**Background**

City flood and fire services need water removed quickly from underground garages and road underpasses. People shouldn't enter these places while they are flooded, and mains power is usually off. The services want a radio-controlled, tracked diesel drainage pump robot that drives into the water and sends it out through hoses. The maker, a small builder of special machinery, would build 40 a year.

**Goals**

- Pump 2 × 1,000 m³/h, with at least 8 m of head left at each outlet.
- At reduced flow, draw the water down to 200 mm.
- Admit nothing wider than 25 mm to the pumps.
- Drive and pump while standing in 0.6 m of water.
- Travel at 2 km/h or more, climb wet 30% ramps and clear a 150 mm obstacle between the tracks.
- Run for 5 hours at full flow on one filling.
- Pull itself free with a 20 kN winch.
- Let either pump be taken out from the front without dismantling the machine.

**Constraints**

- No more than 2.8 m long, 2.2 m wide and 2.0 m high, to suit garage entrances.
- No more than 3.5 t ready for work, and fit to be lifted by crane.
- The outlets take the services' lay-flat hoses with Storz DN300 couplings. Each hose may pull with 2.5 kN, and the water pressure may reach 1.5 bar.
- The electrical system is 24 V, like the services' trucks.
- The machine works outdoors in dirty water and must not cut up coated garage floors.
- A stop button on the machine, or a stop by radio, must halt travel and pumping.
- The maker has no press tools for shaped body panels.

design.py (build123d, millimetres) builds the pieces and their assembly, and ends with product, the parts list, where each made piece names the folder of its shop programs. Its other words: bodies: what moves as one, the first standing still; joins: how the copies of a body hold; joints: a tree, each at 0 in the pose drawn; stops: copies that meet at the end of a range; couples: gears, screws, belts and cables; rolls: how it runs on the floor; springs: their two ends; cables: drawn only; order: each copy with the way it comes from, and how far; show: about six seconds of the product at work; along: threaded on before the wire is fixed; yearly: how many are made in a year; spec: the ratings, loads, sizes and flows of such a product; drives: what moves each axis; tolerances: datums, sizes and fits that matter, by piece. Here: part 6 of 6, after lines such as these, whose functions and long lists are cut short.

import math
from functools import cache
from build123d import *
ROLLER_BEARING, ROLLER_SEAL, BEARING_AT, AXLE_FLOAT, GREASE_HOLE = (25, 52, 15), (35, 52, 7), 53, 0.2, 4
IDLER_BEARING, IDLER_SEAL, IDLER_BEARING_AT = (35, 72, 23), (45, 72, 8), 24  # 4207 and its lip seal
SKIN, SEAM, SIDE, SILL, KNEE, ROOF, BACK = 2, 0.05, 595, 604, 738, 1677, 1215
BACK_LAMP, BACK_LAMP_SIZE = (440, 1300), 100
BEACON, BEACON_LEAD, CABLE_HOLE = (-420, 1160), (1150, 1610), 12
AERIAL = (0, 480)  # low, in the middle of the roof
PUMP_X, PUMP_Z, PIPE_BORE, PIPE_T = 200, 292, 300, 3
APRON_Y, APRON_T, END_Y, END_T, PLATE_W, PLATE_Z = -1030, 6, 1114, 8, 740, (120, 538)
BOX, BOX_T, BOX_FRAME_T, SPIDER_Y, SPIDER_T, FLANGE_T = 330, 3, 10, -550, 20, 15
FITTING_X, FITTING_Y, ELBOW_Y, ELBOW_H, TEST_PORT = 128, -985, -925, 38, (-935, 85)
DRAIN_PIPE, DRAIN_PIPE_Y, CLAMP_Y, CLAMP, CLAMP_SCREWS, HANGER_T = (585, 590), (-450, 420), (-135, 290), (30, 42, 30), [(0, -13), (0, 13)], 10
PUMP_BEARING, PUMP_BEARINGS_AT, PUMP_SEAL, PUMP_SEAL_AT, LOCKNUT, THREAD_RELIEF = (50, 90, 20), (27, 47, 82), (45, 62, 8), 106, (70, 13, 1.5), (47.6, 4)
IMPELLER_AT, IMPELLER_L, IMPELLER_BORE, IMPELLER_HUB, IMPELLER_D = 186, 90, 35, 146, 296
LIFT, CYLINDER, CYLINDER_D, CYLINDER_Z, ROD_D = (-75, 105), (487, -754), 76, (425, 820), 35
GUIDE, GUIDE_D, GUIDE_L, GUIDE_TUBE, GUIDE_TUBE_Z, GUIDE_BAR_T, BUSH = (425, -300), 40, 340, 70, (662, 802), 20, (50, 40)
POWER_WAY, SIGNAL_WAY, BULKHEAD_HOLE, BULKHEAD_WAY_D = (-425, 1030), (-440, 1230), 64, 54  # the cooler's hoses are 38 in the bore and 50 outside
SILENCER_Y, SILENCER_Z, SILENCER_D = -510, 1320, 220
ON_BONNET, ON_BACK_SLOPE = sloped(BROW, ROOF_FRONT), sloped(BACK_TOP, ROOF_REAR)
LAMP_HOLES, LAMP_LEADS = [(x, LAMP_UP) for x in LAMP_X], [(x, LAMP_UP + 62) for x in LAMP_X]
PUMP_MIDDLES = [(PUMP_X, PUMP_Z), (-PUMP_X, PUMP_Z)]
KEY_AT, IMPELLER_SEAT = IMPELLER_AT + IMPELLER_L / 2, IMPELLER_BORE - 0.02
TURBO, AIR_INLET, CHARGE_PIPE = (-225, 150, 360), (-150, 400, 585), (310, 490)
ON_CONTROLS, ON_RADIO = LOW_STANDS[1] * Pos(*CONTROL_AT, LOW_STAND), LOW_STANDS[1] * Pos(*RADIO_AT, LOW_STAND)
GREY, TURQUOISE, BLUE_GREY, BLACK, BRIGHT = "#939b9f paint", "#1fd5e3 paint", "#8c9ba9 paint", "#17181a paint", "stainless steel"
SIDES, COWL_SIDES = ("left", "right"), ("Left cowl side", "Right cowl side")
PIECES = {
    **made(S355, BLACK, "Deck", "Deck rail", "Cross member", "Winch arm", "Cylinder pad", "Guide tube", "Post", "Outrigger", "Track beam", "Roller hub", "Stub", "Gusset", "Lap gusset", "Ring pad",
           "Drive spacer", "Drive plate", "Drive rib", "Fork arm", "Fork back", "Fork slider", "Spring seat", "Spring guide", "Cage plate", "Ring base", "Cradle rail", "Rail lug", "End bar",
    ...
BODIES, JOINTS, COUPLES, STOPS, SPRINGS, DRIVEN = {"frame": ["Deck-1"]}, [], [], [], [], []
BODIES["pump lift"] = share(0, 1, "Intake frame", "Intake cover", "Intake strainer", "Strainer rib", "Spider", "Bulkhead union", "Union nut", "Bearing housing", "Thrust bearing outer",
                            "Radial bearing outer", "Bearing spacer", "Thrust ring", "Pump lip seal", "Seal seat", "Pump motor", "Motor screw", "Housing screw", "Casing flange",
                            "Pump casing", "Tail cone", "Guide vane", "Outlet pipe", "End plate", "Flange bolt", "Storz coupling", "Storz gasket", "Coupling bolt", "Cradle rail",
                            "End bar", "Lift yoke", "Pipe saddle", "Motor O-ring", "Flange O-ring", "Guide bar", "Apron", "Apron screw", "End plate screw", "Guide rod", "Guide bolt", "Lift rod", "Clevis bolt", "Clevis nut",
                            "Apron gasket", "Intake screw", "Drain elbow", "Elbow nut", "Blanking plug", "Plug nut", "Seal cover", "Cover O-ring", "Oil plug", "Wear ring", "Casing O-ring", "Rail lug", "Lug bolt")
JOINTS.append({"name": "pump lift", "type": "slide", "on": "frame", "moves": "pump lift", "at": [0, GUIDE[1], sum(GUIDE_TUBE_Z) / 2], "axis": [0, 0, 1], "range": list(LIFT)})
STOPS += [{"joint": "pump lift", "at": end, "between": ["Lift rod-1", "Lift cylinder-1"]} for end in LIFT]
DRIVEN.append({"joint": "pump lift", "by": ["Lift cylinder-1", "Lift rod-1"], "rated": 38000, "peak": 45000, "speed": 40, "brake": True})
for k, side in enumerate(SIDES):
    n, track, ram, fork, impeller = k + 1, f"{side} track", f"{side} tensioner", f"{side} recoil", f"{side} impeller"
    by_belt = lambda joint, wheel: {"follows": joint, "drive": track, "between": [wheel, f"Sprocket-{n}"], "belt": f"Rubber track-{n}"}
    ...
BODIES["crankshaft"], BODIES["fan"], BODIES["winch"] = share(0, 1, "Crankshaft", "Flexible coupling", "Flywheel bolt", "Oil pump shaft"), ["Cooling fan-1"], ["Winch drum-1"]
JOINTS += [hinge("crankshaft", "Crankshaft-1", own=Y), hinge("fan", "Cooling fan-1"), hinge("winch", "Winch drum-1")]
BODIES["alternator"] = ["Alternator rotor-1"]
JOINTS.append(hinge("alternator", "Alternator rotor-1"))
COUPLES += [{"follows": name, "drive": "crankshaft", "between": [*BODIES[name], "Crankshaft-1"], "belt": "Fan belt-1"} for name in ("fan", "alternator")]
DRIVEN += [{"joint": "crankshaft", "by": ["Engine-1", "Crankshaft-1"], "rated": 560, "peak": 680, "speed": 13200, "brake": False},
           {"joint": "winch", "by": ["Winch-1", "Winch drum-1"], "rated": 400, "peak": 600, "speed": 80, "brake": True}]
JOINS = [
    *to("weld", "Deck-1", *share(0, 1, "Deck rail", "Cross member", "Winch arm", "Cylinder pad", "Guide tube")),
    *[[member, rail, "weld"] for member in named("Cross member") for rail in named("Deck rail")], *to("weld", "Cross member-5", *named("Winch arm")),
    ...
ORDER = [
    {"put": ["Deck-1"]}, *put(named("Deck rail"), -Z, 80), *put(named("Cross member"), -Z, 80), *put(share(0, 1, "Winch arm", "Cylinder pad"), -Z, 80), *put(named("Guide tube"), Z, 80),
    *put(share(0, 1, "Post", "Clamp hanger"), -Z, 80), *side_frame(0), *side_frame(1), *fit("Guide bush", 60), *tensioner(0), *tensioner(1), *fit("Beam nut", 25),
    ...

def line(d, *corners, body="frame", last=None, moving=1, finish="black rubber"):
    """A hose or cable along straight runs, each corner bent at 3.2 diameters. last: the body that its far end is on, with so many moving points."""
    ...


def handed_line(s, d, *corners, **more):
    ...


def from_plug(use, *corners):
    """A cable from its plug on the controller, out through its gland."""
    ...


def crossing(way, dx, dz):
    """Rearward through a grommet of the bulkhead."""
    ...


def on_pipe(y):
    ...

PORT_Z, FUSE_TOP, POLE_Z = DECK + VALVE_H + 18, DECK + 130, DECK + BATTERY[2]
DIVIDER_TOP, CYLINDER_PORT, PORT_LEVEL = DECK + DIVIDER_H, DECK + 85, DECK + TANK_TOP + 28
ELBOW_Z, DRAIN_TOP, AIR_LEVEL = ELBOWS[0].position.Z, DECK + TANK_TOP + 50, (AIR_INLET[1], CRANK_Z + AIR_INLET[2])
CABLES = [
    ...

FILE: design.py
    *(hose for s, z, port in ((1, 1520, (543, 728)), (-1, 1610, (578, 733))) for hose in (
        handed_line(s, 12, (PUMP_X + FITTING_X, ELBOW_Y, ELBOW_Z - 20), (PUMP_X + FITTING_X, ELBOW_Y, 390), (PUMP_X, -860, 390), (PUMP_X, -860, PUMP_Z + 52), body="pump lift"),
        handed_line(s, 12, on_pipe(DRAIN_PIPE_Y[0]), on_pipe(-720), (560, -830, 590), (PUMP_X + FITTING_X, -810, 590), (PUMP_X + FITTING_X, -810, ELBOW_Z + ELBOW_H),
                    (PUMP_X + FITTING_X, ELBOW_Y + 30, ELBOW_Z + ELBOW_H), last="pump lift", moving=5),
        handed_line(s, 14, *map(on_pipe, DRAIN_PIPE_Y), finish="zinc steel"),
        handed_line(s, 12, on_pipe(DRAIN_PIPE_Y[1]), on_pipe(650), (374, 712, 600), (374, 712, 840), (384, 690, 960), (384, 690, z), (s * port[0], port[1], z), (s * port[0], port[1], DRAIN_TOP)))),
    # Fuel goes low over the deck to its filter and the engine's cold side, and back; engine oil to its filter and back, inboard of the rising guide rod
    line(10, (-695, 220, PORT_LEVEL), (-462, 220, PORT_LEVEL), (-462, 220, 760), (-462, -230, 760), (470, -230, 760), (470, -525, 760), (470, -525, 1016), (520, -525, 1016)),
    line(10, (520, -550, 1016), (440, -550, 1016), (440, -60, 1016), (180, 40, 1110), (180, 140, 1110)),
    line(8, (150, 140, 1110), (150, 10, 1110), (265, -40, 935), (455, -100, 925), (455, -210, 775), (-448, -210, 775), (-448, 200, 775), (-448, 200, PORT_LEVEL), (-697, 200, PORT_LEVEL)),
    *(line(14, (520, y, 1016), (x, y, 1016), (x, -400, z), (x, 80, z), (300, 80, z), (215, 80, port)) for x, y, z, port in ((378, -590, 910, 975), (358, -615, 1012, 1020))),
    # Air to the turbocharger's inlet; the lagged exhaust bellows; coolant; header tank; oil filler and dipstick
    line(70, (485, -165, 1140), (250, -165, 1200), (250, 130, 1545), (110, *AIR_LEVEL), (AIR_INLET[0], *AIR_LEVEL)),
    line(66, (TURBO[0], -190, SILENCER_Z), (TURBO[0], TURBO[1], SILENCER_Z), finish=BRIGHT),
    line(36, (100, 652, 1340), (100, 652, 1503), (100, 835, 1503)),
    line(36, (215, 835, 770), (215, 650, 770), (150, 625, 872)),
    line(20, (-538, 520, 1455), (-330, 520, 1455), (-330, 630, 1300), (-260, 630, 1130), (-120, 630, 1130)),
    line(8, (-538, 520, 1560), (-250, 520, 1560), (-250, 760, 1505), (-250, 835, 1505)),
    line(25, (-693, 365, 1500), (-480, 365, 1500), (-330, 480, 1490), (-100, 480, 1450), (10, 480, 1425)),
    line(10, (-705, 327, 1500), (-400, 327, 1500), (-400, 327, 800), (-130, 327, 800)),
    # Earth, battery link, plus from the terminal fuse, starter, alternator, winch
    line(12, (-165, 20, 900), (-305, 20, 900), (-305, -480, 1022), (-555, -480, 1022), (-555, -513, 930), (-555, -513, FUSE_TOP)),
    line(12, (600, 1150, POLE_Z), (600, 1150, 1010), (-600, 1150, 1010), (-600, 1150, POLE_Z)),
    line(12, (-600, 950, POLE_Z), (-600, 950, 1040), *crossing(POWER_WAY, 0, 10)[::-1], (-425, 620, 1040), (-300, 620, 1040), (-300, 620, 900), (-165, 620, 900)),
    line(12, (600, 980, POLE_Z + 10), (600, 980, 1030), (480, 1135, 1030), (-416, 1135, 1030), *crossing(POWER_WAY, 9, -5)[::-1], (-416, 660, 1010), (-372, 400, 990), (-372, -545, 920), (-560, -545, 920),
         (-560, -545, FUSE_TOP), finish="red rubber"),
    line(12, (-560, -570, FUSE_TOP), (-560, -570, 935), (-325, -570, 935), (-325, 290, 1000), (-205, 290, 1000), (-205, 220, 1000), finish="red rubber"),
    line(8, (235, 480, 1110), (235, 420, 1110), (260, -20, 1200), (0, -90, 1215), (-240, -90, 1130), (-240, 0, 1100), (-220, 0, 1053), finish="red rubber"),
    line(14, (-560, -595, FUSE_TOP), (-560, -595, 910), (-350, -595, 910), (-350, 0, 910), (-434, 300, 910), *crossing(POWER_WAY, -9, -5), (-434, 1175, 980), (120, 1175, 940), (120, 1272, 940), (120, 1272, 890)),
    from_plug("supply", (-480, -500, 1066), (-600, -530, 960), (-600, -530, FUSE_TOP)),
    from_plug("valves", (-490, -600, 1050), (-340, -835, 900), (-340, -835, 800), (-268, -835, 800)),
    from_plug("receiver", (-500, -390, 1090), (-565, -390, 1050), (-623, -390, 1050)),
    from_plug("relays", (-500, -520, 1040), (-615, -560, 940), (-615, -560, FUSE_TOP)),
    from_plug("engine", (-425, 100, 1150), (-425, 380, 1150), (-280, 380, 1020), (-190, 380, 1020)),
    line(6, (-697, 240, PORT_LEVEL), (-462, 240, PORT_LEVEL), (-462, 240, 1060), (-462, 420, 1060), (-280, 420, 1020), (-190, 420, 1020)),  # fuel level
    from_plug("stop", (-435, 100, 1100), *crossing(SIGNAL_WAY, -6, -10), (-700, 910, 1060), (-766, 947, 1060)),
    from_plug("key", (-435, 100, 1120), *crossing(SIGNAL_WAY, 6, -10), (-665, 980, 1105), (-726, 1016, 1105)),
    line(5, *((ON_RADIO * Pos(-20, 25, z)).position for z in (70, 300)), (-480, -40, 1580), (-100, 150, 1620), (*AERIAL, 1620), (*AERIAL, ROOF - 14)),
    *(line(6, (-620, -590, FUSE_TOP), (-620, -590, 1150), (-520, -850, 1250), (x, -880, 1300), *((ON_BONNET * Pos(x, v, z)).position for z in (-60, 74)), (x, -936, 1551))
      for x, v in LAMP_LEADS),
    *(line(6, (-605, -615, FUSE_TOP), (-605, -615, 1200), (-432, -400, 1240), *crossing(SIGNAL_WAY, 10 * s, 3), (-440, 1000, 1400), (s * BACK_LAMP[0], 1110, 1400),
           (s * BACK_LAMP[0], 1130, 1300), (s * BACK_LAMP[0], 1162, 1300)) for s in (1, -1)),
    line(6, (-585, -615, FUSE_TOP), (-585, -615, 1220), (-425, -400, 1270), *crossing(SIGNAL_WAY, 0, 12), (-420, 1040, 1270), (-420, 1060, BEACON_LEAD[1]), (-420, *BEACON_LEAD),
         (-520, *BEACON_LEAD), (-550, 1153, 1635), (-550, 1157, 1665), (-520, BEACON[1], 1690), (BEACON[0] - 52, BEACON[1], 1690)),
]


def seats(d, size, *along):
    return [{"at": [-d / 2, 0, z], "size": size} for z in along]


# Bearings and bushes are drawn at their nominal sizes; their seats give the fit.
M7, N7, K6 = [-0.03, 0], [-0.039, 0], [0, 0.018]
SEATS = {
    "Roller hub": seats(ROLLER_BEARING[1], M7, -BEARING_AT - 7, BEARING_AT + 7),
    "Roller axle": seats(ROLLER_BEARING[0], K6, -BEARING_AT - 7, BEARING_AT + 7),
    "Idler": seats(IDLER_BEARING[1], N7, -IDLER_BEARING_AT - 8, IDLER_BEARING_AT + 8),
    "Pump shaft": seats(PUMP_BEARING[0], K6, *(z + 10 for z in PUMP_BEARINGS_AT[::2])) + seats(IMPELLER_SEAT, "h6", KEY_AT),
    "Impeller": seats(IMPELLER_BORE, "H7", IMPELLER_L / 2),
    "Bearing housing": seats(PUMP_BEARING[1], "H7", PUMP_BEARINGS_AT[1]),
    "Guide tube": seats(BUSH[0], "H7", BUSH[1] / 2, GUIDE_TUBE_Z[1] - GUIDE_TUBE_Z[0] - BUSH[1] / 2),
}
# The impeller is located by its boss's face and its bore, and is measured from them.
DATUMS = {"Impeller": {"datums": [[-IMPELLER_BORE / 2 - 2, 0, 0], [0, 0, IMPELLER_L / 2]]}}

product = {
    "name": "Tracked diesel drainage pump robot",
    "yearly": 40,
    "pieces": PIECES,
    "bodies": BODIES,
    "joins": JOINS,
    "joints": JOINTS,
    "stops": STOPS,
    "couples": COUPLES,
    "springs": SPRINGS,
    "rolls": {"along": [0, -1, 0], "wheels": [[f"{side} track", f"Sprocket-{k + 1}"] for k, side in enumerate(SIDES)]},
    "drives": DRIVEN,
    "cables": CABLES,
    "order": ORDER,
    "tolerances": {name: {"features": features, **DATUMS.get(name, {})} for name, features in SEATS.items()},
    "show": [
        {"light": True, "seconds": 0.5},
        {"move": {"roll": 900}, "seconds": 1.5},
        {"move": {"pump lift": LIFT[0]}, "seconds": 1},
        {"move": {"left impeller": 1440, "right impeller": 1440, "crankshaft": 2160}, "seconds": 2, "steady": True},
        {"move": {"pump lift": LIFT[1], "winch": 360}, "seconds": 1.5},
    ],
    "spec": {
        "grams": 2710000,
        "size": [2000, 2535, 1790],
        "volts": 24,
        "use": "vehicle, outdoor, wet",
        "loads": [{"on": "Winch-1", "newtons": 20000, "way": [0, 1, 0]}, {"on": "Lifting ring-1", "newtons": 7500, "way": [0, 0, 1]},
                  {"on": "Storz coupling-1", "newtons": 2500, "way": [0, 1, 0]}, {"in": "Outlet pipe-1", "bar": 1.5}],
        "flows": [{"of": "water", "bar": 1.5, "in": [x, -600, z - BOX / 2 + 12], "out": [x, END_Y + 40, z], "bore": 20} for x, z in PUMP_MIDDLES],
    },
}
